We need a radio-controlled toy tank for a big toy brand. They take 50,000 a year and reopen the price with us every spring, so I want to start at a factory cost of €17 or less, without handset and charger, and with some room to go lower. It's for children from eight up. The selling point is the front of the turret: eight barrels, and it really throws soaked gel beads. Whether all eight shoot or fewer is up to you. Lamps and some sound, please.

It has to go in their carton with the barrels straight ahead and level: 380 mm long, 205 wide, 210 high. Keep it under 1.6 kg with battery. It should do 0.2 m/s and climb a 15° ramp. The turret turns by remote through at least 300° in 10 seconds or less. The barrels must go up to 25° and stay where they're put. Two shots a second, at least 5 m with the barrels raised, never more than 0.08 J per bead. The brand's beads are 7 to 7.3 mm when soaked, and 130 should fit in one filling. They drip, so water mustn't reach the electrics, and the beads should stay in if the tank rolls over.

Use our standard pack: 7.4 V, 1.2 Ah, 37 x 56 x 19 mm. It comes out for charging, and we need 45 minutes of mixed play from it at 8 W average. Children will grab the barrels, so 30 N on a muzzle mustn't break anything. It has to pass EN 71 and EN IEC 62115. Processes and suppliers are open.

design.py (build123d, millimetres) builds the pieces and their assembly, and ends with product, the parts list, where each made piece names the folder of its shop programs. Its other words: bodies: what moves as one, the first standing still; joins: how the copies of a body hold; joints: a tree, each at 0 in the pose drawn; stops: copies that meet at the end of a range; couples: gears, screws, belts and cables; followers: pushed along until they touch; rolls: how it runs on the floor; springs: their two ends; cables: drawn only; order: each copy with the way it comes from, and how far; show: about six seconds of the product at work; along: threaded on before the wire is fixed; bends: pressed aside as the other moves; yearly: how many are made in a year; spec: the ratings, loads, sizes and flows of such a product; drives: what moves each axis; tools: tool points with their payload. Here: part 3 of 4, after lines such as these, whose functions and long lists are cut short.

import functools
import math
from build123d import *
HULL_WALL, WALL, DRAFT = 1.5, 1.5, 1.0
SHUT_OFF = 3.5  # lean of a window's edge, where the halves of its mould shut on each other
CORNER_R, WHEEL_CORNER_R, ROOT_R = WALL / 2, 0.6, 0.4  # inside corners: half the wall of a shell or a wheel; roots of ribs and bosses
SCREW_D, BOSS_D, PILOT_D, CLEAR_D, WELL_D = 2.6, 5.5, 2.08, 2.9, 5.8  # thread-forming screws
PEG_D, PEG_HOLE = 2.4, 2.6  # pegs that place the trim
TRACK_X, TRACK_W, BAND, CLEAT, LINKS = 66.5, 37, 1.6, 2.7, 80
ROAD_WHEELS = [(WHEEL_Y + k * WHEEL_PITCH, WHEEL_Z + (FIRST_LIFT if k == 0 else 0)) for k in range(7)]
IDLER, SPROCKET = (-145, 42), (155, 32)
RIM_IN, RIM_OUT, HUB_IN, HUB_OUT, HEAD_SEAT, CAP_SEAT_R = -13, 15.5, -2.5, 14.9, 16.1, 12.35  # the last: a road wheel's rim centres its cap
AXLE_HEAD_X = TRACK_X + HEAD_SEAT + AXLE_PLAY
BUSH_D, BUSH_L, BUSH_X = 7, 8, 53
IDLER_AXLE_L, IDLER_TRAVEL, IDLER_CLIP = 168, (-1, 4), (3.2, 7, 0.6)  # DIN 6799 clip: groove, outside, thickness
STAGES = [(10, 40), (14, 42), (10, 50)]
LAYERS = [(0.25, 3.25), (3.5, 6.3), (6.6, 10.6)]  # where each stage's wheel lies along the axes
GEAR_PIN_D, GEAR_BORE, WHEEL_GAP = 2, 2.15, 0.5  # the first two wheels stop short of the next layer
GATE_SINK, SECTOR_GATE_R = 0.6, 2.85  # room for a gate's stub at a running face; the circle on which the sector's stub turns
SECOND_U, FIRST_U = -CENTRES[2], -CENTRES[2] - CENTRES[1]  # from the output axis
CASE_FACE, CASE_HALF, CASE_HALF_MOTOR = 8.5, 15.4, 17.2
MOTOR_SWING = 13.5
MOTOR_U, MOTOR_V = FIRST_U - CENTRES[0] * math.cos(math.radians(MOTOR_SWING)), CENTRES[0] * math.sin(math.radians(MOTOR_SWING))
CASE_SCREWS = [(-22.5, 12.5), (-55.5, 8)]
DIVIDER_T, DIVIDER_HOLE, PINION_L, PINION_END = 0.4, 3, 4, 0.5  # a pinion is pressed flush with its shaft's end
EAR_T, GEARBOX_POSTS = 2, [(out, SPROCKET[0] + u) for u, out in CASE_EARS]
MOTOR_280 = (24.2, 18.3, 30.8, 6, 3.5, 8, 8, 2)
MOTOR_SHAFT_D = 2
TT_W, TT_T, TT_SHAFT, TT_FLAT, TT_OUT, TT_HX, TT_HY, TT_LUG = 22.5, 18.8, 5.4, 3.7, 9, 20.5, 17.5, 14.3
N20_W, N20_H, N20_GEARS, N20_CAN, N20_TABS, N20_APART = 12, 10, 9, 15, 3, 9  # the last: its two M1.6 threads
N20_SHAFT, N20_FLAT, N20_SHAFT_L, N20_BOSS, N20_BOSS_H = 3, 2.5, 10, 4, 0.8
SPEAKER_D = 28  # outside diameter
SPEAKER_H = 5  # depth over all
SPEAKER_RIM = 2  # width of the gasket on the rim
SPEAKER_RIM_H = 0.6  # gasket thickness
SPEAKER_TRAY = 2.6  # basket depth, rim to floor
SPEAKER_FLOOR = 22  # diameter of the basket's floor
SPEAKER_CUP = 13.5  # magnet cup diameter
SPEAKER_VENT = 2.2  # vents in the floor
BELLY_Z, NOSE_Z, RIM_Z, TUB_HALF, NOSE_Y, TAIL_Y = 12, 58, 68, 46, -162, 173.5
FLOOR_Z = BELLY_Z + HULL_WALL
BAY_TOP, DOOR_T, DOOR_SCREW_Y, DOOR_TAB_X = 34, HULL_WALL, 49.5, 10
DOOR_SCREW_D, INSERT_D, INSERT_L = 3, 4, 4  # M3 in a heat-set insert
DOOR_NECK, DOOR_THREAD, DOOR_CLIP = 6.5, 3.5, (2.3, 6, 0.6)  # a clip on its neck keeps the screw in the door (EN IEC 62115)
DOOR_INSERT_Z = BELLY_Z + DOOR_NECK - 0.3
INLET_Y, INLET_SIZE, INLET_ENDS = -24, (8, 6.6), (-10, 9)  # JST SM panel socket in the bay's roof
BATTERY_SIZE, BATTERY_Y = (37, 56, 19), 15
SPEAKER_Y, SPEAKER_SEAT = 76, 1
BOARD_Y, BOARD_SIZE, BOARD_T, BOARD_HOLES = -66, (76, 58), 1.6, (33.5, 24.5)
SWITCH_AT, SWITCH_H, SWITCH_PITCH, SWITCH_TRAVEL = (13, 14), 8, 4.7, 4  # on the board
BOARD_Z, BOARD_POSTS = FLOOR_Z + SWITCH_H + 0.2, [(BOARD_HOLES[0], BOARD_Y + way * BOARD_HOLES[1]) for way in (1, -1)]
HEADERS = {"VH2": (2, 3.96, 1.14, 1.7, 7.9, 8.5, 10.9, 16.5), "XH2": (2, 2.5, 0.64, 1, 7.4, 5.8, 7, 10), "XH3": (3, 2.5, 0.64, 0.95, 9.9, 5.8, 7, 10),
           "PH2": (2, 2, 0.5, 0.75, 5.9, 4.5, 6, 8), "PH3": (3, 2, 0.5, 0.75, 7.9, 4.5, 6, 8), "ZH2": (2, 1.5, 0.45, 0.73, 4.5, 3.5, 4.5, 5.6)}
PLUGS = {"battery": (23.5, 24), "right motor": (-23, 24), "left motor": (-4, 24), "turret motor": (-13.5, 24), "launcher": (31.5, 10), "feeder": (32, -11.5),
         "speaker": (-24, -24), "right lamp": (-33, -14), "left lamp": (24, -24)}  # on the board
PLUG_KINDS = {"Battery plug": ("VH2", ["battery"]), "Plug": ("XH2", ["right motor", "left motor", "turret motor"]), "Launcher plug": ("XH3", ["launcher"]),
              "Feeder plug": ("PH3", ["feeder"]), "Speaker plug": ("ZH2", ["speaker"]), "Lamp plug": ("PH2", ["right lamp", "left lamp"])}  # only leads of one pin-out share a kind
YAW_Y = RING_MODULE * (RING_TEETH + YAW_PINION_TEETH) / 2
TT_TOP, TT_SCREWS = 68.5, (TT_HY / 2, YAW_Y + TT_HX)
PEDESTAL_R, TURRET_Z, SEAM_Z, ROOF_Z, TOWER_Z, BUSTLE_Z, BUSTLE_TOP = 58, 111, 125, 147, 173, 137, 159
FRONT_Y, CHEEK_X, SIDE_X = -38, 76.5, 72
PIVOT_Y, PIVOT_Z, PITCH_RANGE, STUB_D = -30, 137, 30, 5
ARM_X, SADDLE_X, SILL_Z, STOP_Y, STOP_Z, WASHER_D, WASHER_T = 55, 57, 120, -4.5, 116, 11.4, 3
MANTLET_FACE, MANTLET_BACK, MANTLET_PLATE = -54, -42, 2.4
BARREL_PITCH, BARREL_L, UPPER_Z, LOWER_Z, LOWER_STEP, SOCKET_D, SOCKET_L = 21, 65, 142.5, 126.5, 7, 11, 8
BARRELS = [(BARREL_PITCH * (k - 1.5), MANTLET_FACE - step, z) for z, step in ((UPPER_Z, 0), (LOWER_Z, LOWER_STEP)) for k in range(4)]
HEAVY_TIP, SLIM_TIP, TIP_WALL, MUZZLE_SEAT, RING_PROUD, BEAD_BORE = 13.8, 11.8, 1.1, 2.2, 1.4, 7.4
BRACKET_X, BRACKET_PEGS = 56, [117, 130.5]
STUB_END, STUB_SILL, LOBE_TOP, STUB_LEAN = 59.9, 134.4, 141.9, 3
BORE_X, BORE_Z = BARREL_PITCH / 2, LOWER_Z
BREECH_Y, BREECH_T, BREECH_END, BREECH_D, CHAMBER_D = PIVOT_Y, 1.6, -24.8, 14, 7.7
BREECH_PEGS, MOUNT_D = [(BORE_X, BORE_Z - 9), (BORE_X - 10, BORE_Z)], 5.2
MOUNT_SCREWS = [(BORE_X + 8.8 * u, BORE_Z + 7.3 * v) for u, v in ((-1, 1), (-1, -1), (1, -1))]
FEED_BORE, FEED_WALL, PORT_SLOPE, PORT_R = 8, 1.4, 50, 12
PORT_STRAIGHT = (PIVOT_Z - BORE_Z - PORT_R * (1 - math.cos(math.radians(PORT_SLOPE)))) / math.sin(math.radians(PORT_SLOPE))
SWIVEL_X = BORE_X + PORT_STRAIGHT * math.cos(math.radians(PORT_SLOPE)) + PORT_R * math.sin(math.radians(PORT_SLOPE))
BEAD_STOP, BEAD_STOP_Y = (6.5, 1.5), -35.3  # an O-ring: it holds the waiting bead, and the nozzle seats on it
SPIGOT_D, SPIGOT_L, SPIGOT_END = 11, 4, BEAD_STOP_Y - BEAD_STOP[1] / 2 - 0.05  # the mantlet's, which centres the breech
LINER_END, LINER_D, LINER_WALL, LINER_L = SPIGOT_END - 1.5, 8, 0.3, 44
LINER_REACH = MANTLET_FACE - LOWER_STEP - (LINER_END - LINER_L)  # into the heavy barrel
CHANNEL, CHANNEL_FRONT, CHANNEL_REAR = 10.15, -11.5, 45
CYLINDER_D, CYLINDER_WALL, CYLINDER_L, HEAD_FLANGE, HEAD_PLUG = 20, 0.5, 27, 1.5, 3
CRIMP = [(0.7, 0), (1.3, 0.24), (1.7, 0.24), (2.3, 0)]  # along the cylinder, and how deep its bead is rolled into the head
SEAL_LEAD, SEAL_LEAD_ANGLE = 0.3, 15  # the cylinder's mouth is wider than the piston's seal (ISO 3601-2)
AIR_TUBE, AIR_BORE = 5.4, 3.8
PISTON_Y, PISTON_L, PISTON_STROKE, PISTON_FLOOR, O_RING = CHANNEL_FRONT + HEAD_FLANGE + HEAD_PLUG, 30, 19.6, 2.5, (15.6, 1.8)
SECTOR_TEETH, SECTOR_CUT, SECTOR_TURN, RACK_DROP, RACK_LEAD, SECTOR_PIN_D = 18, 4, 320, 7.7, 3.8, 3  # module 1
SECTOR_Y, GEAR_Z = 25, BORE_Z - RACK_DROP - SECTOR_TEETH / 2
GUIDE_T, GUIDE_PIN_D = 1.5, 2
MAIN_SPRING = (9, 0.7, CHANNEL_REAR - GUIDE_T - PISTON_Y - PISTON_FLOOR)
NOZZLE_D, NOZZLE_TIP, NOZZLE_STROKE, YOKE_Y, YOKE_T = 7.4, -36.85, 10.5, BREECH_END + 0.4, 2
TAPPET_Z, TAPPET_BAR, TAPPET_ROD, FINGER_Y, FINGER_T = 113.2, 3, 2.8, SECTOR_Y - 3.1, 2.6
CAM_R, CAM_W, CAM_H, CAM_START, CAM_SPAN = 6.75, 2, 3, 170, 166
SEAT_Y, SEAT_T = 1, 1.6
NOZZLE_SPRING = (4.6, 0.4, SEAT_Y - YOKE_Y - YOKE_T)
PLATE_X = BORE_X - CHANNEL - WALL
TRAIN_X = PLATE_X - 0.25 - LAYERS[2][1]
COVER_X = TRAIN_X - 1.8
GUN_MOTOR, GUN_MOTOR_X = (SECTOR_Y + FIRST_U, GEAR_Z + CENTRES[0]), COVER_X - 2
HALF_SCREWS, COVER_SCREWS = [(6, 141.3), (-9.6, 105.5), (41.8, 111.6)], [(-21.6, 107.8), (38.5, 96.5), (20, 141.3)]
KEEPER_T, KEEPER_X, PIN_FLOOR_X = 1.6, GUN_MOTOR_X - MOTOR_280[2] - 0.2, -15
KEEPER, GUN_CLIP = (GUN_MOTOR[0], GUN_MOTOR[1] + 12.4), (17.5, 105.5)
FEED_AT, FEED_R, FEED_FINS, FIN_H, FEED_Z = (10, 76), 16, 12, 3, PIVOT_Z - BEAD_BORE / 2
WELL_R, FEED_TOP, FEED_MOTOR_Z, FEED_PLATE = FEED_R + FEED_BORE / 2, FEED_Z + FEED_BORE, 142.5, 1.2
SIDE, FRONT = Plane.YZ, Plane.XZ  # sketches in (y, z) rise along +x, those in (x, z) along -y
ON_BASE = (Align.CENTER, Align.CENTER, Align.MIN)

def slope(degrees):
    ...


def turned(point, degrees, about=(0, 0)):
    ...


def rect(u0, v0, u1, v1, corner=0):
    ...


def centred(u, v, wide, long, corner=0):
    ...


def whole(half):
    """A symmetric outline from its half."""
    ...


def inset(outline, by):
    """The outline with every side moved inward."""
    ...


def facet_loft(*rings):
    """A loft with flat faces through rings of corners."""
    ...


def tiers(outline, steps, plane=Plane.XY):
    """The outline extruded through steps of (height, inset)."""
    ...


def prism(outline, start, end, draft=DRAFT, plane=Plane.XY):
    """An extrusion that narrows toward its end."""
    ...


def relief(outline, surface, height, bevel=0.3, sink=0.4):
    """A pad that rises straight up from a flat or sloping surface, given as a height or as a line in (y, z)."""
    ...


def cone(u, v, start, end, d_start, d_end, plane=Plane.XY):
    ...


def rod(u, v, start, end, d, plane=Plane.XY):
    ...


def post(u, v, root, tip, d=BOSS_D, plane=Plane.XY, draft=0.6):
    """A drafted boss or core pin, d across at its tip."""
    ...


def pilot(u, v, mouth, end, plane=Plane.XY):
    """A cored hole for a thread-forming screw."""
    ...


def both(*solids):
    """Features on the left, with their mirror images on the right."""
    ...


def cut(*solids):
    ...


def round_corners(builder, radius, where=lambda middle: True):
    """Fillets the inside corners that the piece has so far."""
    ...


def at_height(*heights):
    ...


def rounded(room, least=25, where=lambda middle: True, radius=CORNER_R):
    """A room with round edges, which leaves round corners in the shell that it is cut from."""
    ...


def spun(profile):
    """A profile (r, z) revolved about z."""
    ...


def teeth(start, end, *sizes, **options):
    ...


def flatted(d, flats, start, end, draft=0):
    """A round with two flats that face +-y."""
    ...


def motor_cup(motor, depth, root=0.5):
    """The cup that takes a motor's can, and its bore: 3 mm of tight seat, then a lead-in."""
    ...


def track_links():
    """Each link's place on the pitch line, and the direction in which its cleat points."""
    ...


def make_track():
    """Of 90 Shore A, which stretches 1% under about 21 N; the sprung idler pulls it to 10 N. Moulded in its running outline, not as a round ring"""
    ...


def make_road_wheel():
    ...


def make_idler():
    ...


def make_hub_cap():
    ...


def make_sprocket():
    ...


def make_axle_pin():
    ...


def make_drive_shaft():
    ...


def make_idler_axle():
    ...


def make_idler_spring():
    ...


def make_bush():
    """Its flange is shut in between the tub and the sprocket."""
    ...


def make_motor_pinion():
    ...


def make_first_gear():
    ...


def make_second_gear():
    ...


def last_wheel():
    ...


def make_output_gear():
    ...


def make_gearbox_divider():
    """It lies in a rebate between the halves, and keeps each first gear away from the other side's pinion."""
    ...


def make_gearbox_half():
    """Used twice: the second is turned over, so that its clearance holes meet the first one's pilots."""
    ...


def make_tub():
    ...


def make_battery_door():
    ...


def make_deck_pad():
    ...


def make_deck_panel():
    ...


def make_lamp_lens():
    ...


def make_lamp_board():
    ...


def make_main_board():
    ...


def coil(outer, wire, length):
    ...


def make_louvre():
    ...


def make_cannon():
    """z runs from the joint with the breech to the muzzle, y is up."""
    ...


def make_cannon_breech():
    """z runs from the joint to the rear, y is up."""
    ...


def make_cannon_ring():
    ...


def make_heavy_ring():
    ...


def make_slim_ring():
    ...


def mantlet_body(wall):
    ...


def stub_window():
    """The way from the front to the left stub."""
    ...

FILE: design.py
def make_mantlet():
    face, inner, flange = -MANTLET_FACE, -MANTLET_FACE - MANTLET_PLATE, BREECH_T - BREECH_Y
    pivot = (PIVOT_Y, PIVOT_Z)
    tail = [turned((y, STOP_Z), PITCH_RANGE, pivot) for y in (STOP_Y - 2.5, STOP_Y + 3)]  # meets its stop at full tilt
    heel = [(FRONT_Y + (SEAM_Z - z) * slope(DRAFT), z) for z in (115, SILL_Z + 0.6)]  # bears on the turret's front when level
    arm = [(MANTLET_FACE + 1, 114.6), *heel, *tail, (tail[1][0] - 0.3, 137.5), (PIVOT_Y, LOBE_TOP), (PIVOT_Y - 3, PIVOT_Z + 4.3),
           (PIVOT_Y - 4.8, PIVOT_Z + 2.4), *[(y, STUB_SILL + (y - PIVOT_Y) * slope(STUB_LEAN)) for y in (PIVOT_Y - 5, MANTLET_FACE + 1)]]
    taper = [(ARM_X - 1.1 + way * (1.1 - reach * slope(0.55)), PIVOT_Y + reach) for way, reach in ((-1, -25), (1, -25), (1, 40), (-1, 40))]
    brace = prism([(42, -47), (50, -47), (50, -53), (53.5, -53), (53.5, -26), (52.6, -26)], 130, 135, 0).intersect(prism(rect(30, 130.6, 60, 132.6), face, 20, 0.6, FRONT)).solids()[0]
    pocket = lambda wall: prism(inset(rect(42, 118, 49, 141), -wall), face + 1, face - 6 - wall, 2, FRONT)
    behind_plate, at_sides = [rounded(room, where=lambda middle: middle.Y < MANTLET_BACK) for room in (mantlet_body(WALL).split(FRONT.offset(inner), Keep.BOTTOM), mantlet_body(WALL))]
    room = (behind_plate + at_sides.cut(prism(rect(-41, 110, 41, 150), face, 0, 0, FRONT))).cut(*both(pocket(WALL)))
    with BuildPart() as mantlet:
        add(mantlet_body(0))
        # pegs for the barrels, the lower ones on seats
        add([post(x, z, face - 0.5, -y + SOCKET_L, SOCKET_D - 0.25, FRONT, 0.5) for x, y, z in BARRELS] + [post(x, z, face - 0.5, -y, 13.6, FRONT) for x, y, z in BARRELS[4:]])
        round_corners(mantlet, ROOT_R, lambda middle: abs(middle.X) < 39 and middle.Y < MANTLET_FACE + 1)
        cut(room)
        # the spigot for the breech and the wells for the launcher's screws, with ribs that tie them to the plate
        ribs = [rect(min(x, end), z - 0.7, max(x, end), z + 0.7) for (x, z), end in zip(MOUNT_SCREWS, (-41, -41, 41))] + [centred(MOUNT_SCREWS[0][0], 139, 1.4, 10)]
        ties = [[turned(p, math.degrees(math.atan2(z - BORE_Z, x - BORE_X)), (BORE_X, BORE_Z)) for p in centred(BORE_X + 6.5, BORE_Z, 5, 1.6)] for x, z in MOUNT_SCREWS]
        add([post(BORE_X, BORE_Z, inner + 0.5, -SPIGOT_END, SPIGOT_D - 0.06, FRONT), *[prism(rib, inner + 0.5, 0.6 - MANTLET_BACK, 0.6, FRONT) for rib in ribs]])
        round_corners(mantlet, ROOT_R, lambda middle: abs(middle.X) < 40.9 and 117 < middle.Z < 142)
        add([post(x, z, inner + 0.5, flange, WELL_D + 2, FRONT) for x, z in MOUNT_SCREWS] + [prism(tie, inner + 0.5, 0.6 - MANTLET_BACK, 0.6, FRONT) for tie in ties])
        # lugs and rings on top, with the open slot between them; side pockets with their brows and fins
        cut(*both(rounded(pocket(0), where=lambda middle: middle.Y > MANTLET_FACE - 0.5)))  # round inside
        add(both(relief(rect(10, -53, 28, -42.5), 148.4, 1.2, 0.6), post(19, -47.7, 149, 150.6, 7, draft=15), post(50, -47.5, 145.5, 147.2, 6, draft=15),
                 prism([(39.7, 116), (41.7, 116), (41.7, 141.6), (50, 141.6), (50, 145.2), (39.7, 145.2)], face - 0.5, face + 6, 2, FRONT)))
        cut(prism(rect(-9, -52, 9, -40), 152, 145, 0), *both(post(50, -47.5, 148, 146.2, 3)))
        cut(*both(*[prism(rect(63.4, z - 0.3, 72, z + 0.3), face + 1, 40, 0, FRONT).cut(mantlet_body(0.3)) for z in (129, 138.4)]))  # seams round the corners
        # arms with their stubs
        add(both(prism(arm, 50, 60, 0, SIDE).intersect(prism(taper, 110, 150, 0)).solids()[0], brace, rod(*pivot, ARM_X - 1, STUB_END, STUB_D - 0.05, SIDE)))
        cut(*[rounded(post(x, z, inner - 0.5, -y + SOCKET_L - WALL, 7.4, FRONT), where=lambda middle: middle.Y < MANTLET_FACE) for x, y, z in BARRELS if (x, z) != (BORE_X, BORE_Z)],
            post(BORE_X, BORE_Z, 70, 6 - LINER_END, LINER_D + 0.04, FRONT, 0.52), rod(BORE_X, BORE_Z, 6 - LINER_END, -LINER_END, LINER_D + 0.04, FRONT), rod(BORE_X, BORE_Z, -LINER_END, -SPIGOT_END, BEAD_BORE, FRONT),
            *[s for x, z in MOUNT_SCREWS for s in (post(x, z, face + 0.01, flange + WALL, WELL_D - 0.6, FRONT), rod(x, z, flange, flange + WALL, CLEAR_D, FRONT))],
            *both(stub_window().split(FRONT.offset(inner)), *[rod(BRACKET_X + 2, z, inner, face + 1, PEG_HOLE, FRONT) for z in BRACKET_PEGS]))
    return mantlet.part


def make_left_bracket():
    face, x = -MANTLET_FACE, BRACKET_X
    with BuildPart() as bracket:
        add(prism([(x - 5.5, 113), (x + 5, 113), (x + 7, 115), (x + 7, 131), (x + 5.4, 133.2), (x + 5.4, 138), (x - 5.5, 138)], face, face + 1.6, 5, FRONT))  # its neck covers the stub's window
        add([cone(x + 0.5, 140, face, face + 3, 11.6, 10, FRONT), prism(centred(x - 0.5, 139.5, 4, 3), face + 2, face + 5, 8, FRONT)])
        add(prism(rect(x - 5.5, 113, x - 1.7, 137), face + 0.5, face + 7, 3, FRONT))  # blade
        add([cone(x + 2.6, z, face + 1, face + 4.4, 6, 4.6, FRONT) for z in (117, 130.5)])  # studs
        add([prism(rect(x - 13.6, z, x - 5, z + 1.8), face, face + 3, 2, FRONT) for z in (115, 120.5)])  # steps
        add([post(x + 2, z, face, face - 2.4, PEG_D - 0.1, FRONT) for z in BRACKET_PEGS])
    return bracket.part


def make_right_bracket():
    with BuildPart() as bracket:
        add(make_left_bracket())
        mirror(about=Plane.YZ, mode=Mode.REPLACE)
    return bracket.part


SLEEVE_R, SLEEVE_L, SHROUD_FOOT = 7.3, 34, 1.35


def barrel(tip_d, bore):
    """bore: corners (r, z) of the inside, from the muzzle ring toward the socket."""
    socket, tip, r = SOCKET_D / 2, BARREL_L, tip_d / 2
    sleeve = [(6.7, 0), (SLEEVE_R, 3), (SLEEVE_R, 9), (SLEEVE_R - 0.4, 9.5), (SLEEVE_R, 10), (SLEEVE_R, SLEEVE_L - 1), (SLEEVE_R - 0.4, SLEEVE_L)]
    collar = [(7.7, SLEEVE_L + 0.8), (7.7, SLEEVE_L + 2.4), (r + 0.2, SLEEVE_L + 3.2), (r + 0.2, SLEEVE_L + 5), (r - 0.5, SLEEVE_L + 6)]
    muzzle = [(r - 0.5, tip - 7), (r, tip - 6), (r, tip - 0.4), (r - 0.2, tip), (r - TIP_WALL, tip), (r - TIP_WALL, tip - MUZZLE_SEAT)]
    inside = [*bore, (socket, 0.3), (socket + 0.3, 0)]
    with BuildPart() as tube:
        with BuildSketch(Plane.XZ):
            Polygon(*sleeve, *collar, *muzzle, *inside, align=None)
        revolve(axis=Axis.Z)
        add([tiers(centred(0, way * 7, 2.6, 1.6), [(13, 0.6), (15, 0), (29, 0), (31, 0.6)]) for way in (1, -1)])  # ribs on the sleeve
    return tube.part


HEAVY_BORE = [(BEAD_BORE / 2 + 0.02, BARREL_L - MUZZLE_SEAT), (LINER_D / 2 + 0.05, LINER_REACH - 1.5), (SOCKET_D / 2 - 0.2, LINER_REACH - 4.5)]
SLIM_BORE = [(3.2, BARREL_L - MUZZLE_SEAT), (3.43, SLEEVE_L + 6), (SOCKET_D / 2 - 0.3, SLEEVE_L)]


def barrel_vent():
    """Under the sleeve, beyond the inner barrel's end: the bead flies on without suction behind it, and the barrel drains."""
    bore = spun([(0, HEAVY_BORE[0][1]), *HEAVY_BORE, (0, HEAVY_BORE[-1][1])])
    return prism(centred(0, LINER_REACH + 3.4, 5, 6), -12, -2.5, 3, SIDE).cut(bore)


def make_heavy_barrel():
    with BuildPart() as tube:
        add(barrel(HEAVY_TIP, HEAVY_BORE))
        cut(barrel_vent())
    return tube.part


def make_slim_barrel():
    return barrel(SLIM_TIP, SLIM_BORE)


def make_barrel_shroud():
    """A faceted hood on the upper inner left barrel; z runs along the barrel, y is up."""
    foot = SHROUD_FOOT
    hood = whole([(9.6, foot), (9, 5.4), (4.6, 9.4)])
    with BuildPart() as shroud:
        add(facet_loft(*[[(x * k, foot + (y - foot) * k, z) for x, y in hood] for z, k in ((2, 1), (27, 1), (33, 0.9))]))
        add(post(0, 14, -9, -10, 3.6, FRONT, 10))
        cut(rod(0, 0, 0, 35, 2 * SLEEVE_R + 0.1))
    return shroud.part


def make_friction_washer():
    with BuildPart() as washer:
        Cylinder(WASHER_D / 2, WASHER_T, align=ON_BASE)
        Hole(STUB_D / 2 + 0.05)
    return washer.part


# ======== launcher; parts on the bore have their z along it, toward the rear, and their y down
def past_port(way):
    """What lies beyond the leaning mouth of the port's half on that side of y."""
    lean = lambda reach: (SWIVEL_X - reach * slope(SHUT_OFF), BREECH_Y + way * reach)
    return prism([lean(0), lean(8), (SWIVEL_X + 2, BREECH_Y + way * 8), (SWIVEL_X + 2, BREECH_Y)], PIVOT_Z - 8, PIVOT_Z + 8, 0)


def feed_port(d, flare=0):
    """It leaves the bore square, so that the nozzle lifts the next bead aside, and bends over onto the axis of tilt."""
    way = turned((1, 0), PORT_SLOPE)
    start = Plane((BORE_X, BREECH_Y, BORE_Z), x_dir=(0, 1, 0), z_dir=(way[0], 0, way[1]))
    bend = Solid.revolve(Face(Wire.make_circle(d / 2, start.offset(PORT_STRAIGHT))), PORT_SLOPE, Axis((SWIVEL_X, BREECH_Y, PIVOT_Z - PORT_R), (0, 1, 0)))
    return [rod(0, 0, 0, PORT_STRAIGHT, d, start), bend, cone(PIVOT_Y, PIVOT_Z, SWIVEL_X - 2, SWIVEL_X, d - 1.2, d + flare, SIDE)][:3 if flare else 2]


def breech_bores():
    bore, cord = BEAD_STOP
    groove, socket, ring_seat, mouth = bore / 2 + cord, SPIGOT_D / 2 + 0.04, BEAD_STOP_Y + cord / 2 + 0.05, SPIGOT_END - SPIGOT_L
    chamber = spun([(0, mouth), (socket + 0.5, mouth), (socket + 0.04, mouth + 0.6), (socket, SPIGOT_END), (groove, SPIGOT_END), (groove, ring_seat), (CHAMBER_D / 2 - 0.04, ring_seat),
                    (CHAMBER_D / 2, BREECH_Y), (CHAMBER_D / 2 + 0.05, BREECH_END - 0.5), (CHAMBER_D / 2 + 0.4, BREECH_END), (0, BREECH_END)])
    return [chamber.moved(on_bore(0)), *feed_port(FEED_BORE, 1.2)]


def breech_half(way, end, d):
    """A flange with half of the port; way is the side of y on which it lies. The launcher's screws clamp both halves to the mantlet."""
    flange = centred(BORE_X, BORE_Z, 25.2, 22.2, 2)
    with BuildPart() as half:
        add(feed_port(FEED_BORE + 2 * FEED_WALL + 0.4))
        split(bisect_by=FRONT.offset(-BREECH_Y), keep=Keep.BOTTOM if way > 0 else Keep.TOP)
        split(bisect_by=FRONT.offset(-end), keep=Keep.TOP if way > 0 else Keep.BOTTOM)
        cut(past_port(way))
        add([prism(flange, -BREECH_Y, -BREECH_Y - way * BREECH_T, plane=FRONT), post(BORE_X, BORE_Z, -BREECH_Y, -end, d, FRONT)])
        cut(*breech_bores(), *[rod(x, z, -BREECH_Y - BREECH_T, -BREECH_Y + BREECH_T, CLEAR_D, FRONT) for x, z in MOUNT_SCREWS])
    return half.part


def make_front_breech():
    with BuildPart() as breech:
        add(breech_half(-1, SPIGOT_END - SPIGOT_L, BREECH_D))
        add([post(x, z, -BREECH_Y, -BREECH_Y - BREECH_T + 0.2, 1.8, FRONT, 4) for x, z in BREECH_PEGS])
    return breech.part


def make_rear_breech():
    back = -BREECH_Y - BREECH_T
    with BuildPart() as breech:
        add(breech_half(1, BREECH_END, CHAMBER_D + 3))
        add([post(x, z, back, back - 1.6, MOUNT_D + 2.2, FRONT) for x, z in MOUNT_SCREWS])  # cups that centre the launcher
        cut(*[post(x, z, back - 1.7, back, MOUNT_D + 0.08, FRONT, 5) for x, z in MOUNT_SCREWS], *[rod(x, z, back, -BREECH_Y, 2.06, FRONT) for x, z in BREECH_PEGS])
    return breech.part


def tube(d, wall, length):
    with BuildPart() as piece:
        with BuildSketch():
            Circle(d / 2)
            Circle(d / 2 - wall, mode=Mode.SUBTRACT)
        extrude(amount=length)
    return piece.part


def make_inner_barrel():
    return tube(LINER_D, LINER_WALL, LINER_L)


def make_cylinder(crimp=CRIMP):
    """A lead-in at the rear squeezes the piston's seal gently; tumbling rounds its edges."""
    r, bore = CYLINDER_D / 2, CYLINDER_D / 2 - CYLINDER_WALL
    front = [(r - deep, z) for z, deep in ((0, 0), *crimp)]
    mouth = [(r, CYLINDER_L), (bore + SEAL_LEAD, CYLINDER_L), (bore, CYLINDER_L - SEAL_LEAD / slope(SEAL_LEAD_ANGLE))]
    return spun(front + mouth + [(u - CYLINDER_WALL, z) for u, z in reversed(front)])


def make_cylinder_head():
    """Its air tube runs in the nozzle, and ends in a straight land that lets little air past."""
    plug, end, tip = CYLINDER_D / 2 - CYLINDER_WALL + 0.02, HEAD_FLANGE + HEAD_PLUG, YOKE_Y - CHANNEL_FRONT
    with BuildPart() as head:
        with BuildSketch(Plane.XZ):
            Polygon((AIR_BORE / 2 - 0.15, tip), (AIR_TUBE / 2 - 0.3, tip), (AIR_TUBE / 2 - 0.04, tip + 0.4), (AIR_TUBE / 2 - 0.04, tip + 2.8), (AIR_TUBE / 2 + 0.08, end - 1.8), (plug - 1.8, end - 1.8), (plug - 1.7, 0),
                    (plug + 0.4, 0), (plug + 0.4, HEAD_FLANGE), (plug, HEAD_FLANGE), *[(plug - deep, HEAD_FLANGE + z) for z, deep in CRIMP], (plug, end - 0.4), (plug - 0.4, end),
                    (AIR_BORE / 2 + 0.6, end), (AIR_BORE / 2, end - 0.6), align=None)
        revolve(axis=Axis.Z)
        cut(prism(rect(plug + 0.05, -4, 12, 4), 0, HEAD_FLANGE, 0))  # flat for the gate
    return head.part


BAR_X = BORE_X + CHANNEL - 0.3 - TAPPET_BAR  # inner face of the tappet's bar
SECTOR_X = BORE_X + 3  # face of the sector, on which the cam stands


def make_nozzle():
    """Nozzle and tappet in one: a yoke, the rod for the spring, and a bar that reaches back to the cam with its finger."""
    r, back, top, outer = NOZZLE_D / 2, YOKE_Y + YOKE_T, TAPPET_Z + TAPPET_BAR - 0.1, BAR_X + TAPPET_BAR
    shoulder, bore = NOZZLE_TIP + 2, AIR_TUBE / 2 + 0.1
    yoke = [(BORE_X - r, BORE_Z), (BORE_X - r, TAPPET_Z - 2.5), (BORE_X + r, TAPPET_Z - 2.5), (BORE_X + r, TAPPET_Z), (outer, TAPPET_Z), (outer, top), (BORE_X + r, top), (BORE_X + r, BORE_Z)]
    lug = SEAT_Y + SEAT_T + 0.3
    with BuildPart() as nozzle:
        add(spun([(0, NOZZLE_TIP), (r - 1.25, NOZZLE_TIP), (r - 0.1, shoulder), (r, YOKE_Y), (r, back), (0, back)]).moved(on_bore(0)))
        add([prism(yoke, -YOKE_Y, -back, 0, FRONT), rod(BORE_X, TAPPET_Z, -back, -lug, TAPPET_ROD, FRONT), prism(rect(BAR_X, back, outer, FINGER_Y + FINGER_T), TAPPET_Z, top, 0)])
        add([prism(rect(SECTOR_X + 0.4, FINGER_Y, BAR_X, FINGER_Y + FINGER_T), TAPPET_Z, top, 0), prism(rect(SECTOR_X + 0.4, FINGER_Y, SECTOR_X + CAM_H + 0.2, FINGER_Y + FINGER_T), GEAR_Z + 2.1, TAPPET_Z, 0)])
        add(prism(rect(BAR_X - 2.4, lug, BAR_X, lug + 1.6), TAPPET_Z, top, 0))  # behind the spring's seat, it keeps the tappet in the open case
        cut(spun([(0, NOZZLE_TIP), (AIR_BORE / 2 - 0.25, NOZZLE_TIP), (AIR_BORE / 2 - 0.2, NOZZLE_TIP + 0.8), (bore, shoulder + 0.3), (bore, back - 0.3), (bore + 0.25, back), (0, back)]).moved(on_bore(0)))
    return nozzle.part


def make_piston():
    r, root, tip = CYLINDER_D / 2 - CYLINDER_WALL - 0.2, RACK_DROP - 1.25, RACK_DROP + 1
    groove, cord = O_RING[0] / 2 + 0.1, O_RING[1]
    first = SECTOR_Y - RACK_LEAD - PISTON_Y
    flank = lambda depth: math.pi / 4 - 0.05 - (depth - RACK_DROP) * slope(20)
    with BuildPart() as piston:
        add(spun([(0, 0), (r - 0.4, 0), (r, 0.4), (r, 1.5), (groove, 1.5), (groove, 2 + cord), (r, 2 + cord), (r, 5.3), (6.8, 6), (6.8, PISTON_L), (0, PISTON_L)]))
        add(both(prism(rect(-CHANNEL + 0.1, PISTON_L - 2.4, root - 0.1, PISTON_L - 0.2), 0, CHANNEL - 0.15, 0.55, SIDE)))  # square guide: it bears the rack's lift, and keeps the piston from turning
        cut(*both(prism([(CHANNEL - 1.2, -CHANNEL), (CHANNEL, -CHANNEL), (CHANNEL, 1.2 - CHANNEL)], PISTON_L - 3, PISTON_L, 0)))  # it clears the channel's round corners
        cut(prism(rect(-11, root, 11, 11), 6, PISTON_L + 1, 0), post(0, 0, PISTON_L, PISTON_FLOOR, MAIN_SPRING[0] + 0.3, draft=0.5))
        add([prism([(d, first - k * math.pi + way * flank(d)) for d, way in ((root - 0.1, -1), (tip, -1), (tip, 1), (root - 0.1, 1))], -2.8, 2.8, 0, SIDE) for k in range(SECTOR_CUT)])
    return piston.part


def make_spring_guide():
    """It goes in last, from the open rear of the closed case, and a cross pin holds it."""
    with BuildPart() as guide:
        add(prism(centred(0, 0, 2 * CHANNEL - 0.5, 2 * CHANNEL - 0.5, 2), 0, -GUIDE_T))
        add([post(0, 0, -GUIDE_T, -19, 6.4), cone(0, 0, -19, -21, 6.4, 4.4)])
        cut(post(0, 0, 0, -18.5, 3.6))
    return guide.part


def make_main_spring():
    return coil(*MAIN_SPRING)


def make_nozzle_spring():
    return coil(*NOZZLE_SPRING)


def make_sector_gear():
    end, root, tip = SECTOR_X - TRAIN_X, SECTOR_TEETH / 2 - 1.25, SECTOR_TEETH / 2 + 1
    middle = SECTOR_TURN + (SECTOR_CUT - 1) * 180 / SECTOR_TEETH
    wedge = prism([(0, 0), *[turned((2 * tip, 0), middle + way * SECTOR_CUT * 180 / SECTOR_TEETH) for way in (-1, 1)]], LAYERS[2][1], end - 7)
    with BuildPart() as gear:
        add([last_wheel(), post(0, 0, LAYERS[2][1], end - 7, 2 * root + 0.05), teeth(end - 7, end, 1, SECTOR_TEETH, 0, SECTOR_TURN, SECTOR_CUT)])
        add(post(0, 0, LAYERS[2][1], end - 7, 2 * tip + 0.1).intersect(wedge).solids())  # buttress under the teeth
        with BuildSketch(Plane.XY.offset(end)):  # cam
            SlotArc(Edge.make_circle(CAM_R - 0.02, start_angle=CAM_START, end_angle=CAM_START + CAM_SPAN), CAM_W)
        extrude(amount=CAM_H, taper=1)
        cut(rod(0, 0, 0, end, SECTOR_PIN_D + 0.12), post(0, 0, end, LAYERS[2][1], SECTOR_PIN_D + 0.12, draft=0.55), spun([(2.8, end), (5.6, end), (5.4, LAYERS[2][1]), (3, LAYERS[2][1])]))
    return gear.part


def about_sector(*corners):
    return [(SECTOR_Y + u, GEAR_Z + v) for u, v in corners]


TRAY_LOW, TRAY_FLOOR, TRAY_TOP = TAPPET_Z - 2.9, BORE_Z - CHANNEL, BORE_Z + CHANNEL
TRAY = [(CHANNEL_FRONT, TRAY_LOW), (SECTOR_Y - 11, TRAY_LOW), *about_sector((-11, -4.6), (-4.6, -11), (4.6, -11), (11, -4.6)), (SECTOR_Y + 11, TRAY_FLOOR),
        (CHANNEL_REAR - 1, TRAY_FLOOR), (CHANNEL_REAR - 1, TRAY_TOP), (CHANNEL_FRONT, TRAY_TOP)]
COVER_PLAN = about_sector((-43.5, -7), (-37.5, -13), (-13, -13), (-6.5, -15.4), (6.5, -15.4), (15.4, -6.5), (15.4, 6.5), (6.5, 15.4), (-12, 15.4), (-18, 24), (-26, 28.2), (-32, 28.2), (-40, 24), (-43.5, 18))
COVER_FLANGE = about_sector((-50, -5.4), (-38, -13.4), (-6.5, -15.8), (11, -16.8), (17, -16.8), (17, 7), (-1.5, 35), (-8.5, 35), (-32, 28.6), (-40.4, 24.2), (-43.9, 18), (-50, 1.4))
GUN_PINS = [(SECTOR_Y + FIRST_U, GEAR_PIN_D), (SECTOR_Y + SECOND_U, GEAR_PIN_D), (SECTOR_Y, SECTOR_PIN_D)]
GUIDE_PIN_Y = CHANNEL_REAR + GUIDE_PIN_D / 2


def launcher_channel(way):
    """The room inside one half: open at the rear for the spring, and at the front for the tappet's yoke."""
    window = lambda top, deep: prism(rect(CHANNEL_FRONT - 4, TRAY_LOW, CHANNEL_FRONT + 1, top), BORE_X, BORE_X + way * deep, 0.6, SIDE)
    leaning = lambda outline, deep: tiers(outline, [(BORE_X, -deep * slope(SHUT_OFF)), (BORE_X + deep, 0)], SIDE)
    rear, nozzle = CHANNEL_REAR + (1 if way > 0 else 6), (BORE_Z + NOZZLE_D / 2 + 0.6, NOZZLE_D / 2 + 0.5)
    room = [rounded(prism(inset(outline, -0.09), BORE_X, BORE_X + way * CHANNEL, 0.6, SIDE), where=lambda middle: abs(middle.X - BORE_X) > 1 and middle.Y < end)
            for outline, end in ((TRAY, CHANNEL_REAR - 1.5), (rect(CHANNEL_REAR - 3, TRAY_FLOOR, rear, TRAY_TOP), rear - 0.5))]
    if way < 0:
        return [*room, window(*nozzle)]
    windows = [leaning(rect(CHANNEL_FRONT - 3.5, TRAY_LOW, CHANNEL_FRONT + CORNER_R, top), deep) for top, deep in (nozzle, (TRAY_FLOOR + 0.05, CHANNEL))]
    return [*room, *windows, leaning(rect(CHANNEL_REAR + 0.2, TRAY_FLOOR, CHANNEL_REAR + 5, TRAY_TOP), CHANNEL)]


def launcher_tray(way):
    """One half of the square channel for cylinder and piston, with its bosses toward the mantlet and an ear for the cross pin."""
    deep, nose = BORE_X + way * CHANNEL, -BREECH_Y - BREECH_T
    stop = CHANNEL_FRONT + HEAD_FLANGE + CYLINDER_L + 0.1
    mounts = [(x, z) for x, z in MOUNT_SCREWS if (x - BORE_X) * way > 0]
    ear = [(y, BORE_Z + side * z) for side in (-1, 1) for y, z in ((CHANNEL_REAR, 7), (GUIDE_PIN_Y + 2.8, 3))[::-side]]
    with BuildPart() as tray:
        add([prism(inset(TRAY, -WALL - 0.15), *sorted((BORE_X, deep + way * WALL)), 0.6, SIDE), prism(ear, deep, deep + way * WALL, 0, SIDE)])
        add([post(x, z, -CHANNEL_FRONT + 0.2, nose, MOUNT_D, FRONT) for x, z in mounts])
        add([prism(rect(-nose + 2, z - 2.85, CHANNEL_FRONT - 1, z + 2.85), PLATE_X, x, 0.6, SIDE) for x, z in mounts if way < 0])
        cut(*launcher_channel(way), *[pilot(x, z, nose, -CHANNEL_FRONT + WALL, FRONT) for x, z in mounts], rod(GUIDE_PIN_Y, BORE_Z, deep, deep + way * WALL, GUIDE_PIN_D + (-0.03 if way > 0 else 0.06), SIDE))
        add(prism(rect(stop, BORE_Z - 4, stop + 1.4, BORE_Z + 4), deep + way * 0.3, deep - way * 0.7, 0, SIDE))  # the cylinder's rear stop
    return tray.part


def lug_web(y, z):
    """Ties a screw lug to the channel's wall."""
    wall = TRAY_TOP + 1 if z > BORE_Z else TRAY_FLOOR - 1 if y > SECTOR_Y else TRAY_LOW - 1
    return rect(y - 2.2, min(z, wall), y + 2.2, max(z, wall))


def make_launcher_body():
    pins, boss_x = [y for y, _ in GUN_PINS[:2]], BORE_X - 4
    seat = lambda low, grow: inset(rect(SEAT_Y, low, SEAT_Y + SEAT_T, TRAY_FLOOR), -grow)
    with BuildPart() as body:
        add(launcher_tray(-1))
        add([prism(COVER_FLANGE, PLATE_X, PLATE_X + WALL, 0, SIDE), post(pins[0], GEAR_Z, PLATE_X, TRAIN_X + LAYERS[1][1] + 0.25, 4.6, SIDE)])
        round_corners(body, ROOT_R, lambda middle: middle.X < PLATE_X + WALL + 0.01 and middle.Z < TRAY_LOW + 1 and (middle.Z < TRAY_LOW or middle.X < PLATE_X + 0.01))
        add([post(y, z, PLATE_X, BORE_X, 5.2, SIDE) for y, z in HALF_SCREWS] + [post(y, z, PLATE_X, boss_x, 5.2, SIDE) for y, z in COVER_SCREWS])
        add([prism(lug_web(y, z), PLATE_X, BORE_X, 0.6, SIDE) for y, z in HALF_SCREWS] + [prism(lug_web(*COVER_SCREWS[2]), PLATE_X, boss_x, 0.6, SIDE)])
        add([post(y, GEAR_Z, PLATE_X + 1, boss_x, 4.6, SIDE) for y in pins])
        # a fork: it seats the tappet's spring, guides its rod and carries the cylinder
        add([prism(seat(TRAY_LOW - 1, 0.11), PLATE_X + 1, BORE_X, 0.6, SIDE), prism(seat(TRAY_LOW + 0.2, 0), BORE_X, BAR_X - 0.4, 0.6, SIDE)])
        cut(prism(centred(SEAT_Y, TAPPET_Z, 6, TAPPET_ROD + 0.35), BAR_X, BORE_X - TAPPET_ROD / 2 - 0.1, 0.6, SIDE))
        cut(*[pilot(y, z, BORE_X, PLATE_X, SIDE) for y, z in HALF_SCREWS], *[pilot(y, z, PLATE_X, boss_x, SIDE) for y, z in COVER_SCREWS],
            rod(SECTOR_Y, GEAR_Z, PLATE_X, PLATE_X + WALL, SECTOR_TEETH + 2.8, SIDE), *[post(y, GEAR_Z, TRAIN_X, boss_x - 1.1, GEAR_PIN_D + 0.02, SIDE, 0.55) for y in pins])
    return body.part


def make_launcher_lid():
    wall, hub = BORE_X + CHANNEL, SECTOR_X + CAM_H + 0.6
    with BuildPart() as lid:
        add(launcher_tray(1))
        add([s for y, z in HALF_SCREWS for s in (post(y, z, BORE_X, BORE_X + 1.8, 6, SIDE), prism(lug_web(y, z), BORE_X, BORE_X + 1.8, 0, SIDE))])
        add(post(SECTOR_Y, GEAR_Z, wall + 0.5, hub, 6, SIDE))
        add([prism(rect(CHANNEL_FRONT - 0.5, z, end, z + 1.2), wall + 0.5, BAR_X, 0.6, SIDE) for z, end in ((TRAY_FLOOR, SECTOR_Y + 11.5), (TAPPET_Z - 1.45, SECTOR_Y - 2))])  # the bar's guides
        cut(*[rod(y, z, BORE_X, BORE_X + 1.8, CLEAR_D, SIDE) for y, z in HALF_SCREWS], rod(SECTOR_Y, GEAR_Z, hub, wall - 0.1, SECTOR_PIN_D + 0.04, SIDE),
            cone(SECTOR_Y, GEAR_Z, hub, hub + 0.4, SECTOR_PIN_D + 0.8, SECTOR_PIN_D, SIDE))
    return lid.part


def make_gear_cover():
    stand_off = COVER_X - GUN_MOTOR_X
    cup, cup_bore = motor_cup(MOTOR_280, 12, stand_off + 0.5)
    seat = across(-1, GUN_MOTOR_X, *GUN_MOTOR)
    screw_room = [post(y, z, COVER_X - 1, PLATE_X - 1.8, 5.4, SIDE) for y, z in COVER_SCREWS]
    with BuildPart() as cover:
        add([prism(inset(COVER_FLANGE, -1), PLATE_X, PLATE_X - 1.8, 0, SIDE), prism(COVER_PLAN, PLATE_X - 1, COVER_X, 0.6, SIDE)])
        round_corners(cover, CORNER_R)
        add(prism(COVER_FLANGE, PLATE_X, COVER_X, 0, SIDE), mode=Mode.INTERSECT)
        add([cup.moved(seat), *[post(y, GEAR_Z, COVER_X + 1, PIN_FLOOR_X - 1.3, d + 2.8, SIDE) for y, d in GUN_PINS]])
        add([post(*KEEPER, COVER_X + 1, KEEPER_X, plane=SIDE), *[prism(centred(GUN_CLIP[0] + way * 1.3, GUN_CLIP[1], 1.6, 5), COVER_X + 0.5, COVER_X - 5, 0.6, SIDE) for way in (1, -1)]])
        cut(pilot(*KEEPER, KEEPER_X, KEEPER_X + 16, SIDE), post(*KEEPER, TRAIN_X + CORNER_R, KEEPER_X + 17.5, 2.8, SIDE), rounded(flatted(MOTOR_280[0] - 2, MOTOR_280[1] - 2, -stand_off - 1.9, -1.8, DRAFT), where=at_height(-1.8), radius=ROOT_R).moved(seat))
        cut(rounded(prism(inset(COVER_PLAN, 1.5), PLATE_X, TRAIN_X, 0.6, SIDE), 10, lambda middle: middle.X < PLATE_X - 1), *[s.moved(seat) for s in cup_bore], *screw_room, *[rod(y, z, PLATE_X - 2, PLATE_X, CLEAR_D, SIDE) for y, z in COVER_SCREWS])
        cut(*[s for y, d in GUN_PINS for s in (rod(y, GEAR_Z, PIN_FLOOR_X, TRAIN_X, d - 0.03, SIDE), cone(y, GEAR_Z, TRAIN_X - 0.3, TRAIN_X, d - 0.03, d + 0.4, SIDE))])
        cut(spun(rect(SECTOR_GATE_R - 0.55, 0, SECTOR_GATE_R + 1, GATE_SINK)).moved(across(-1, TRAIN_X, SECTOR_Y, GEAR_Z)))  # groove for the stub of the sector's gate, round its thrust land
    return cover.part


def make_motor_keeper():
    """It overlaps the end cap, and keeps the launcher's motor in its cup."""
    return spun([(CLEAR_D / 2, 0), (5.5, 0), (5.4, KEEPER_T), (CLEAR_D / 2, KEEPER_T)])


# ======== bought parts
def tapping_screw(d, length):
    head = 0.95 * d
    with BuildPart() as screw:
        add(spun([(0, -length), (0.1 * d, -length), (d / 2, 0.8 * d - length), (d / 2, 0), (head, 0), (head, 0.48 * d), (0.64 * d, 0.83 * d), (0, 0.83 * d)]))
        cut(*[prism(centred(0, 0, d, 0.22 * d), 0.84 * d, 0.35 * d, 5).rotate(Axis.Z, a) for a in (0, 90)])
    return screw.part


def make_door_screw():
    neck, tip = DOOR_CLIP[0] / 2, -DOOR_NECK - DOOR_THREAD
    with BuildPart() as screw:
        add(spun([(0, tip), (neck, tip), (DOOR_SCREW_D / 2, tip + 0.4), (DOOR_SCREW_D / 2, -DOOR_NECK), (neck, -DOOR_NECK), (neck, 0), (2.8, 0), (2.8, 1.1), (1.6, 2.4), (0, 2.4)]))
        cut(*[prism(centred(0, 0, 2.8, 0.6), 2.5, 1, 5).rotate(Axis.Z, a) for a in (0, 90)])
    return screw.part


def make_feed_motor_screw():
    with BuildPart() as screw:
        add(spun([(0, -2.5), (0.6, -2.5), (0.8, -2.3), (0.8, 0), (1.6, 0), (1.6, 0.6), (1, 1.3), (0, 1.3)]))
        cut(*[prism(centred(0, 0, 1.6, 0.35), 1.4, 0.5, 5).rotate(Axis.Z, a) for a in (0, 90)])
    return screw.part


def e_clip(groove, outside, thick):
    with BuildPart() as clip:
        with BuildSketch():
            Circle(outside / 2)
            Circle(groove / 2, mode=Mode.SUBTRACT)
            Polygon((0, 0.42 * groove), (0, -0.42 * groove), (outside / 2, -0.45 * groove), (outside / 2, 0.45 * groove), align=None, mode=Mode.SUBTRACT)
        extrude(amount=thick)
    return clip.part


def make_door_insert():
    return spun(rect(DOOR_SCREW_D / 2, -INSERT_L, INSERT_D / 2, 0))


def dowel(d, length):
    return spun([(0, 0), (d / 2 - 0.2, 0), (d / 2, 0.3), (d / 2, length - 0.3), (d / 2 - 0.2, length), (0, length)])


def motor_can(d, flats, length, cap, tabs, shaft, boss, boss_h):
    with BuildPart() as motor:
        add(flatted(d, flats, cap - length, 0))
        fillet(motor.faces().sort_by(Axis.Z)[-1].edges(), 0.9)
        add([flatted(d - 1, flats - 1, -length, cap - length), rod(0, 0, 0, boss_h, boss), rod(0, 0, -length, -length - tabs / 2, boss)])
        add(both(prism(centred(0.33 * d, 0, 0.4, 0.1 * d), -length, -length - tabs, 0)))  # terminals
        cut(rod(0, 0, -boss_h - 1, boss_h + 1, MOTOR_SHAFT_D + 0.04))
    return motor.part


def motor_shaft(d, flats, length, cap, tabs, shaft, boss, boss_h):
    return spun([(0, -boss_h - 0.9), (MOTOR_SHAFT_D / 2, -boss_h - 0.9), (MOTOR_SHAFT_D / 2, shaft - 0.2), (MOTOR_SHAFT_D / 2 - 0.2, shaft), (0, shaft)])


TT_TABS = -48


def make_turret_motor():
    with BuildPart() as unit:
        with Locations((-7.5, 0, 0)):
            Box(37.6, TT_W, TT_T, align=ON_BASE)
        fillet(unit.edges().filter_by(Axis.Z).group_by(Axis.X)[-1], 5)
        add([prism(rect(10, -2.7, TT_LUG, 2.7), TT_T / 2 - 1.5, TT_T / 2 + 1.5, 0), rod(TT_LUG, 0, TT_T / 2 - 1.5, TT_T / 2 + 1.5, 5.4), rod(0, 0, TT_T, TT_T + 0.8, 9), rod(-11, 0, -2, 0, 4)])
        add(flatted(20.2, 15.1, -50, -26.3).moved(Location(SIDE.shift_origin((0, 0, TT_T / 2)))))  # motor
        add([rod(0, TT_T / 2, -51, -50, 10, SIDE), *[prism(centred(TT_TABS, 0, 0.4, 2.2), TT_T / 2 + way * 7, TT_T / 2 + way * 9.2, 0) for way in (1, -1)]])
        cut(rod(TT_LUG, 0, 0, TT_T, 3), rod(0, 0, -1, 21, TT_SHAFT + 0.2), *[rod(-TT_HX, way * TT_HY / 2, -1, 21, 3) for way in (1, -1)])
    return unit.part


def make_turret_motor_shaft():
    with BuildPart() as shaft:
        add([flatted(TT_SHAFT, TT_FLAT, 0, TT_T + TT_OUT), rod(0, 0, 0.5, TT_T - 0.5, TT_SHAFT)])
        cut(rod(0, 0, TT_T + TT_OUT - 7, TT_T + TT_OUT, 1.75))
    return shaft.part

def make_feed_motor():
    end, hanging = -N20_GEARS - N20_CAN, (Align.CENTER, Align.CENTER, Align.MAX)
    with BuildPart() as motor:
        Box(N20_W, N20_H, 1.5, align=hanging)  # front plate
        with Locations((0, 0, 1 - N20_GEARS)):
            Box(N20_W, N20_H, 1, align=hanging)
        add([rod(way * (N20_W / 2 - 1.1), way * (1.1 - N20_H / 2), -0.5, 0.5 - N20_GEARS, 2) for way in (1, -1)])  # posts between the plates
        add([rod(-1.8, -1.8, 0.8 - N20_GEARS, 4 - N20_GEARS, 5.8), rod(0, 0, 0, N20_BOSS_H, N20_BOSS)])  # a middle gear, the boss
        cut(rod(0, 0, -2, 2, N20_SHAFT + 0.06), *both(rod(N20_APART / 2, 0, -2, 2, 1.6)))
        add([flatted(N20_W, N20_H, end, -N20_GEARS), rod(0, 0, end, end - 1, 5), *both(prism(centred(4, 0, 0.4, 1.8), end, end - N20_TABS, 0))])  # can, rear bearing, terminals
    return motor.part


def make_feed_motor_shaft():
    with BuildPart() as shaft:
        add([rod(0, 0, -4.5, N20_SHAFT_L, N20_SHAFT), rod(0, 0, -4.5, -1.7, 7)])  # with the last gear
        cut(prism(rect(-2, N20_FLAT - N20_SHAFT / 2, 2, 2), N20_BOSS_H + 0.2, N20_SHAFT_L, 0))
    return shaft.part


def make_battery():
    with BuildPart() as pack:
        Box(*BATTERY_SIZE, align=ON_BASE)
        fillet(pack.edges().filter_by(Axis.Y), 6)
    return pack.part


def make_speaker_basket():
    a, b, g = SPEAKER_D / 2 - SPEAKER_RIM - 0.8, SPEAKER_FLOOR / 2, -SPEAKER_RIM_H
    with BuildPart() as basket:
        with BuildSketch(Plane.XZ):  # 0.5 mm sheet, pressed to a tray with a flat rim
            with BuildLine():
                Polyline((0, -SPEAKER_TRAY), (b, -SPEAKER_TRAY), (a, g), (SPEAKER_D / 2, g), (SPEAKER_D / 2, g - 0.5), (a + 0.5, g - 0.5), (b + 0.4, -SPEAKER_TRAY - 0.5), (0, -SPEAKER_TRAY - 0.5), close=True)
            make_face()
        revolve(axis=Axis.Z)
        with PolarLocations((SPEAKER_CUP + SPEAKER_FLOOR) / 4, 6):
            Cylinder(SPEAKER_VENT / 2, 100, mode=Mode.SUBTRACT)
        with Locations((0, 0, -SPEAKER_H)):
            Cylinder(SPEAKER_CUP / 2, SPEAKER_H - SPEAKER_TRAY, align=(Align.CENTER, Align.CENTER, Align.MIN))  # the magnet in its cup
        fillet(basket.edges().group_by(Axis.Z)[0], 0.5)
    return basket.part


def make_speaker_cone():
    a, g, c = SPEAKER_D / 2 - SPEAKER_RIM, -SPEAKER_RIM_H, SPEAKER_CUP * 0.36
    roll, low = 0.07 * SPEAKER_D, -SPEAKER_TRAY + 0.6
    with BuildPart() as cone:
        with BuildSketch(Plane.XZ):  # rim, roll, cone and dome: one curve drawn twice, 0.25 mm apart
            with BuildLine():
                for up in (0, 0.25):
                    Line((a - 0.02, g + up), (a - 0.8, g + up))
                    ThreePointArc((a - 0.8, g + up), (a - 0.8 - roll / 2, g + up + 0.1 * roll), (a - 0.8 - roll, g + up))
                    Line((a - 0.8 - roll, g + up), (c, low + up))
                    ThreePointArc((c, low + up), (c / 2, low + up + 0.19 * c), (0, low + up + 0.25 * c))
                Line((a - 0.02, g), (a - 0.02, g + 0.25))
                Line((0, low + 0.25 * c), (0, low + 0.25 * c + 0.25))
            make_face()
        revolve(axis=Axis.Z)
    return cone.part


def make_speaker_gasket():
    with BuildPart() as gasket:
        Cylinder(SPEAKER_D / 2, SPEAKER_RIM_H, align=(Align.CENTER, Align.CENTER, Align.MAX))
        Cylinder(SPEAKER_D / 2 - SPEAKER_RIM, SPEAKER_RIM_H, align=(Align.CENTER, Align.CENTER, Align.MAX), mode=Mode.SUBTRACT)
    return gasket.part


def make_speaker_terminals():
    wide = (SPEAKER_FLOOR - SPEAKER_CUP) / 2 - 0.6
    with BuildPart() as terminals:
        with Locations((0, -(SPEAKER_FLOOR + SPEAKER_CUP) / 4, -SPEAKER_TRAY - 0.5)):
            Box(SPEAKER_CUP * 0.38, wide, 0.6, align=(Align.CENTER, Align.CENTER, Align.MAX))
        with Locations((-SPEAKER_CUP * 0.1, -(SPEAKER_FLOOR + SPEAKER_CUP) / 4, -SPEAKER_TRAY - 1.1), (SPEAKER_CUP * 0.1, -(SPEAKER_FLOOR + SPEAKER_CUP) / 4, -SPEAKER_TRAY - 1.1)):
            Cylinder(min(wide, SPEAKER_CUP * 0.2) * 0.4, 0.2, align=(Align.CENTER, Align.CENTER, Align.MAX))  # solder
    return terminals.part


def make_switch():
    with BuildPart() as body:
        Box(12.7, 6.9, SWITCH_H, align=ON_BASE)
        cut(prism(centred(0, 0, 4.2 + SWITCH_TRAVEL, 3.2), SWITCH_H - 1, SWITCH_H, 0))
        with Locations((0, 0, -1.6)), GridLocations(SWITCH_PITCH, 0, 3, 1):
            Box(1.2, 0.4, 3.2)
    return body.part


def make_switch_lever():
    with BuildPart() as lever:
        with Locations((-SWITCH_TRAVEL / 2, 0, SWITCH_H - 0.95)):
            Box(4, 3, 4.95, align=ON_BASE)
    return lever.part


def header_with_plug(pins, pitch, pin, hole, wide, deep, high, mated):
    with BuildPart() as plug:
        with Locations((0, -0.5, 0)):
            Box(wide, deep, high, align=ON_BASE)
            Box(wide - 1.2, deep - 1.2, mated, align=ON_BASE)
        with Locations((0, 0, -1.6)), GridLocations(pitch, 0, pins, 1):
            Box(pin, pin, 3.4)
    return plug.part


def make_battery_socket():
    half, (low, high) = INLET_SIZE[0] / 2, INLET_ENDS
    with BuildPart() as socket:
        add([prism(centred(0, 0, *INLET_SIZE), -4, high, 0), prism(inset(centred(0, 0, *INLET_SIZE), -1.2), -1.2, 0, 0), prism(centred(0, 0, 5.8, 4.4), low, -4, 0)])
        add(both(prism([(half - 0.1, HULL_WALL + 0.1), (half + 0.6, HULL_WALL + 0.1), (half - 0.1, high - 2)], -1.5, 1.5, 0, FRONT)))  # locking wings
    return socket.part


def o_ring(bore, cord):
    with BuildPart() as ring:
        Torus((bore + cord) / 2, cord / 2)
    return ring.part


# ======== places
def across(side, x, y, z, turn=0):
    """A part whose z points out to one side and whose x points to the rear."""
    return Location(Plane((x, y, z), x_dir=(0, 1, 0), z_dir=(side, 0, 0))) * Rot(0, 0, turn)


def forward(x, y, z):
    return Pos(x, y, z) * Rot(90, 0, 0)


def on_bore(y):
    return Pos(BORE_X, y, BORE_Z) * Rot(-90, 0, 0)


def upward(x, y, z):
    return Pos(x, y, z) * Rot(180, 0, 0)


SIDES = {1: "left", -1: "right"}
BOARD_TOP, TT_BASE, SPEAKER_Z = BOARD_Z + BOARD_T, TT_TOP - TT_T, FLOOR_Z + SPEAKER_SEAT
TT_PLACE = Pos(0, YAW_Y, TT_BASE) * Rot(0, 0, -90)
SWITCH_PLACE = upward(SWITCH_AT[0], BOARD_Y + SWITCH_AT[1], BOARD_Z)
FEED_PLACE = Pos(*FEED_AT, FEED_MOTOR_Z)
SPEAKER_PLACE = Pos(0, SPEAKER_Y, SPEAKER_Z) * Rot(0, 180, 0)


def plugs_on_board(kind):
    header, leads = PLUG_KINDS[kind]
    plug = header_with_plug(*HEADERS[header])
    return [Pos(PLUGS[lead][0], BOARD_Y + PLUGS[lead][1], BOARD_TOP) * plug for lead in leads]


def drive_place(side, u, out=0, turn=0):
    return across(side, side * out, SPROCKET[0] + u, SPROCKET[1], turn)


def motor_place(side, out, turn=0):
    return across(side, side * out, SPROCKET[0] + MOTOR_U, SPROCKET[1] + side * MOTOR_V, turn)


def wheel_place(side, centre, out=0, turn=0):
    return across(side, side * (TRACK_X + out), *centre, turn)


if __name__ == "__main__":
    screw, long_screw, motor_screw = tapping_screw(SCREW_D, 8), tapping_screw(SCREW_D, 14), tapping_screw(SCREW_D, 25)
    track, wheel, idler, cap, sprocket, axle, shaft, bush = (make_track(), make_road_wheel(), make_idler(), make_hub_cap(), make_sprocket(), make_axle_pin(),
                                                             make_drive_shaft(), make_bush())
    case, pinion, first, second, output = make_gearbox_half(), make_motor_pinion(), make_first_gear(), make_second_gear(), make_output_gear()
    drive_motor, drive_motor_shaft, long_pin, short_pin = motor_can(*MOTOR_280), motor_shaft(*MOTOR_280), dowel(GEAR_PIN_D, 28), dowel(GEAR_PIN_D, 20)
    pad, panel, lens, lamp_board, louvre = make_deck_pad(), make_deck_panel(), make_lamp_lens(), make_lamp_board(), make_louvre()
    cannon, cannon_breech, cannon_ring, washer = make_cannon(), make_cannon_breech(), make_cannon_ring(), make_friction_washer()
    heavy_barrel, heavy_ring, slim_barrel, slim_ring = make_heavy_barrel(), make_heavy_ring(), make_slim_barrel(), make_slim_ring()
    idler_spring, feed_screw = make_idler_spring(), make_feed_motor_screw()
    mesh = track_links()[0][1]
    assembly = Compound(children=[
        Location() * make_tub(),  # Tub-1
        Location() * make_battery_door(),  # Battery door-1
        upward(0, DOOR_SCREW_Y, DOOR_INSERT_Z) * make_door_insert(),  # Door insert-1
        upward(0, DOOR_SCREW_Y, BELLY_Z) * make_door_screw(),  # Door screw-1
        Pos(0, DOOR_SCREW_Y, FLOOR_Z + 0.1) * e_clip(*DOOR_CLIP),  # Door clip-1
        Pos(0, INLET_Y, BAY_TOP) * make_battery_socket(),  # Battery socket-1
        Pos(0, BATTERY_Y, FLOOR_Z + 0.8) * make_battery(),  # Battery-1
        SPEAKER_PLACE * make_speaker_basket(),  # Speaker-1
        SPEAKER_PLACE * make_speaker_cone(),  # Speaker cone-1
        SPEAKER_PLACE * make_speaker_gasket(),  # Speaker gasket-1
        SPEAKER_PLACE * make_speaker_terminals(),  # Speaker terminals-1
        Pos(0, BOARD_Y, BOARD_Z) * make_main_board(),  # Main board-1
        SWITCH_PLACE * make_switch(),  # Main switch-1
        SWITCH_PLACE * make_switch_lever(),  # Switch lever-1
        *plugs_on_board("Plug"),  # Plug
        *plugs_on_board("Battery plug"),  # Battery plug
        *plugs_on_board("Launcher plug"),  # Launcher plug
        *plugs_on_board("Feeder plug"),  # Feeder plug
        *plugs_on_board("Speaker plug"),  # Speaker plug
        *plugs_on_board("Lamp plug"),  # Lamp plug
        *[Pos(side * x, y, BOARD_TOP) * screw for side in SIDES for x, y in BOARD_POSTS],  # Board screw
        *[drive_place(side, 0) * case for side in SIDES],  # Gearbox half
        drive_place(1, 0, -DIVIDER_T / 2) * make_gearbox_divider(),  # Gearbox divider-1
        *[drive_place(side, 0) * Pos(u, v, CASE_FACE) * long_screw for side in SIDES for u, v in CASE_SCREWS],  # Gearbox screw
        *[Pos(side * x, y, SPROCKET[1] + EAR_T / 2) * screw for side in SIDES for x, y in GEARBOX_POSTS],  # Gearbox foot screw
        *[drive_place(1, u, -14) * long_pin for u in (FIRST_U, SECOND_U)],  # Gearbox pin
        *[motor_place(side, CASE_FACE, 90) * Rot(0, 180, 0) * drive_motor for side in SIDES],  # Drive motor
        *[motor_place(side, CASE_FACE, 90) * Rot(0, 180, 0) * drive_motor_shaft for side in SIDES],  # Drive motor shaft
        *[motor_place(side, PINION_END, 180 / STAGES[0][0] - MOTOR_SWING) * pinion for side in SIDES],  # Motor pinion
        *[drive_place(side, FIRST_U) * first for side in SIDES],  # First gear
        *[drive_place(side, SECOND_U) * second for side in SIDES],  # Second gear
        *[drive_place(side, 0) * output for side in SIDES],  # Output gear
        *[drive_place(side, 0, BUSH_X) * bush for side in SIDES],  # Bush
        *[wheel_place(side, SPROCKET, HEAD_SEAT) * shaft for side in SIDES],  # Drive shaft
        *[wheel_place(side, SPROCKET, 0, side * mesh) * sprocket for side in SIDES],  # Sprocket
        *[wheel_place(side, at) * wheel for side in SIDES for at in ROAD_WHEELS],  # Road wheel
        *[wheel_place(side, at) * cap for side in SIDES for at in ROAD_WHEELS],  # Hub cap
        *[wheel_place(side, SPROCKET) * cap for side in SIDES],  # Hub cap
        *[wheel_place(side, IDLER) * idler for side in SIDES],  # Idler
        *[across(side, side * AXLE_HEAD_X, *at) * axle for side in SIDES for at in ROAD_WHEELS],  # Axle pin
        across(1, AXLE_HEAD_X, *IDLER) * make_idler_axle(),  # Idler axle-1
        across(-1, -AXLE_HEAD_X, *IDLER, 90) * e_clip(*IDLER_CLIP),  # Idler clip-1
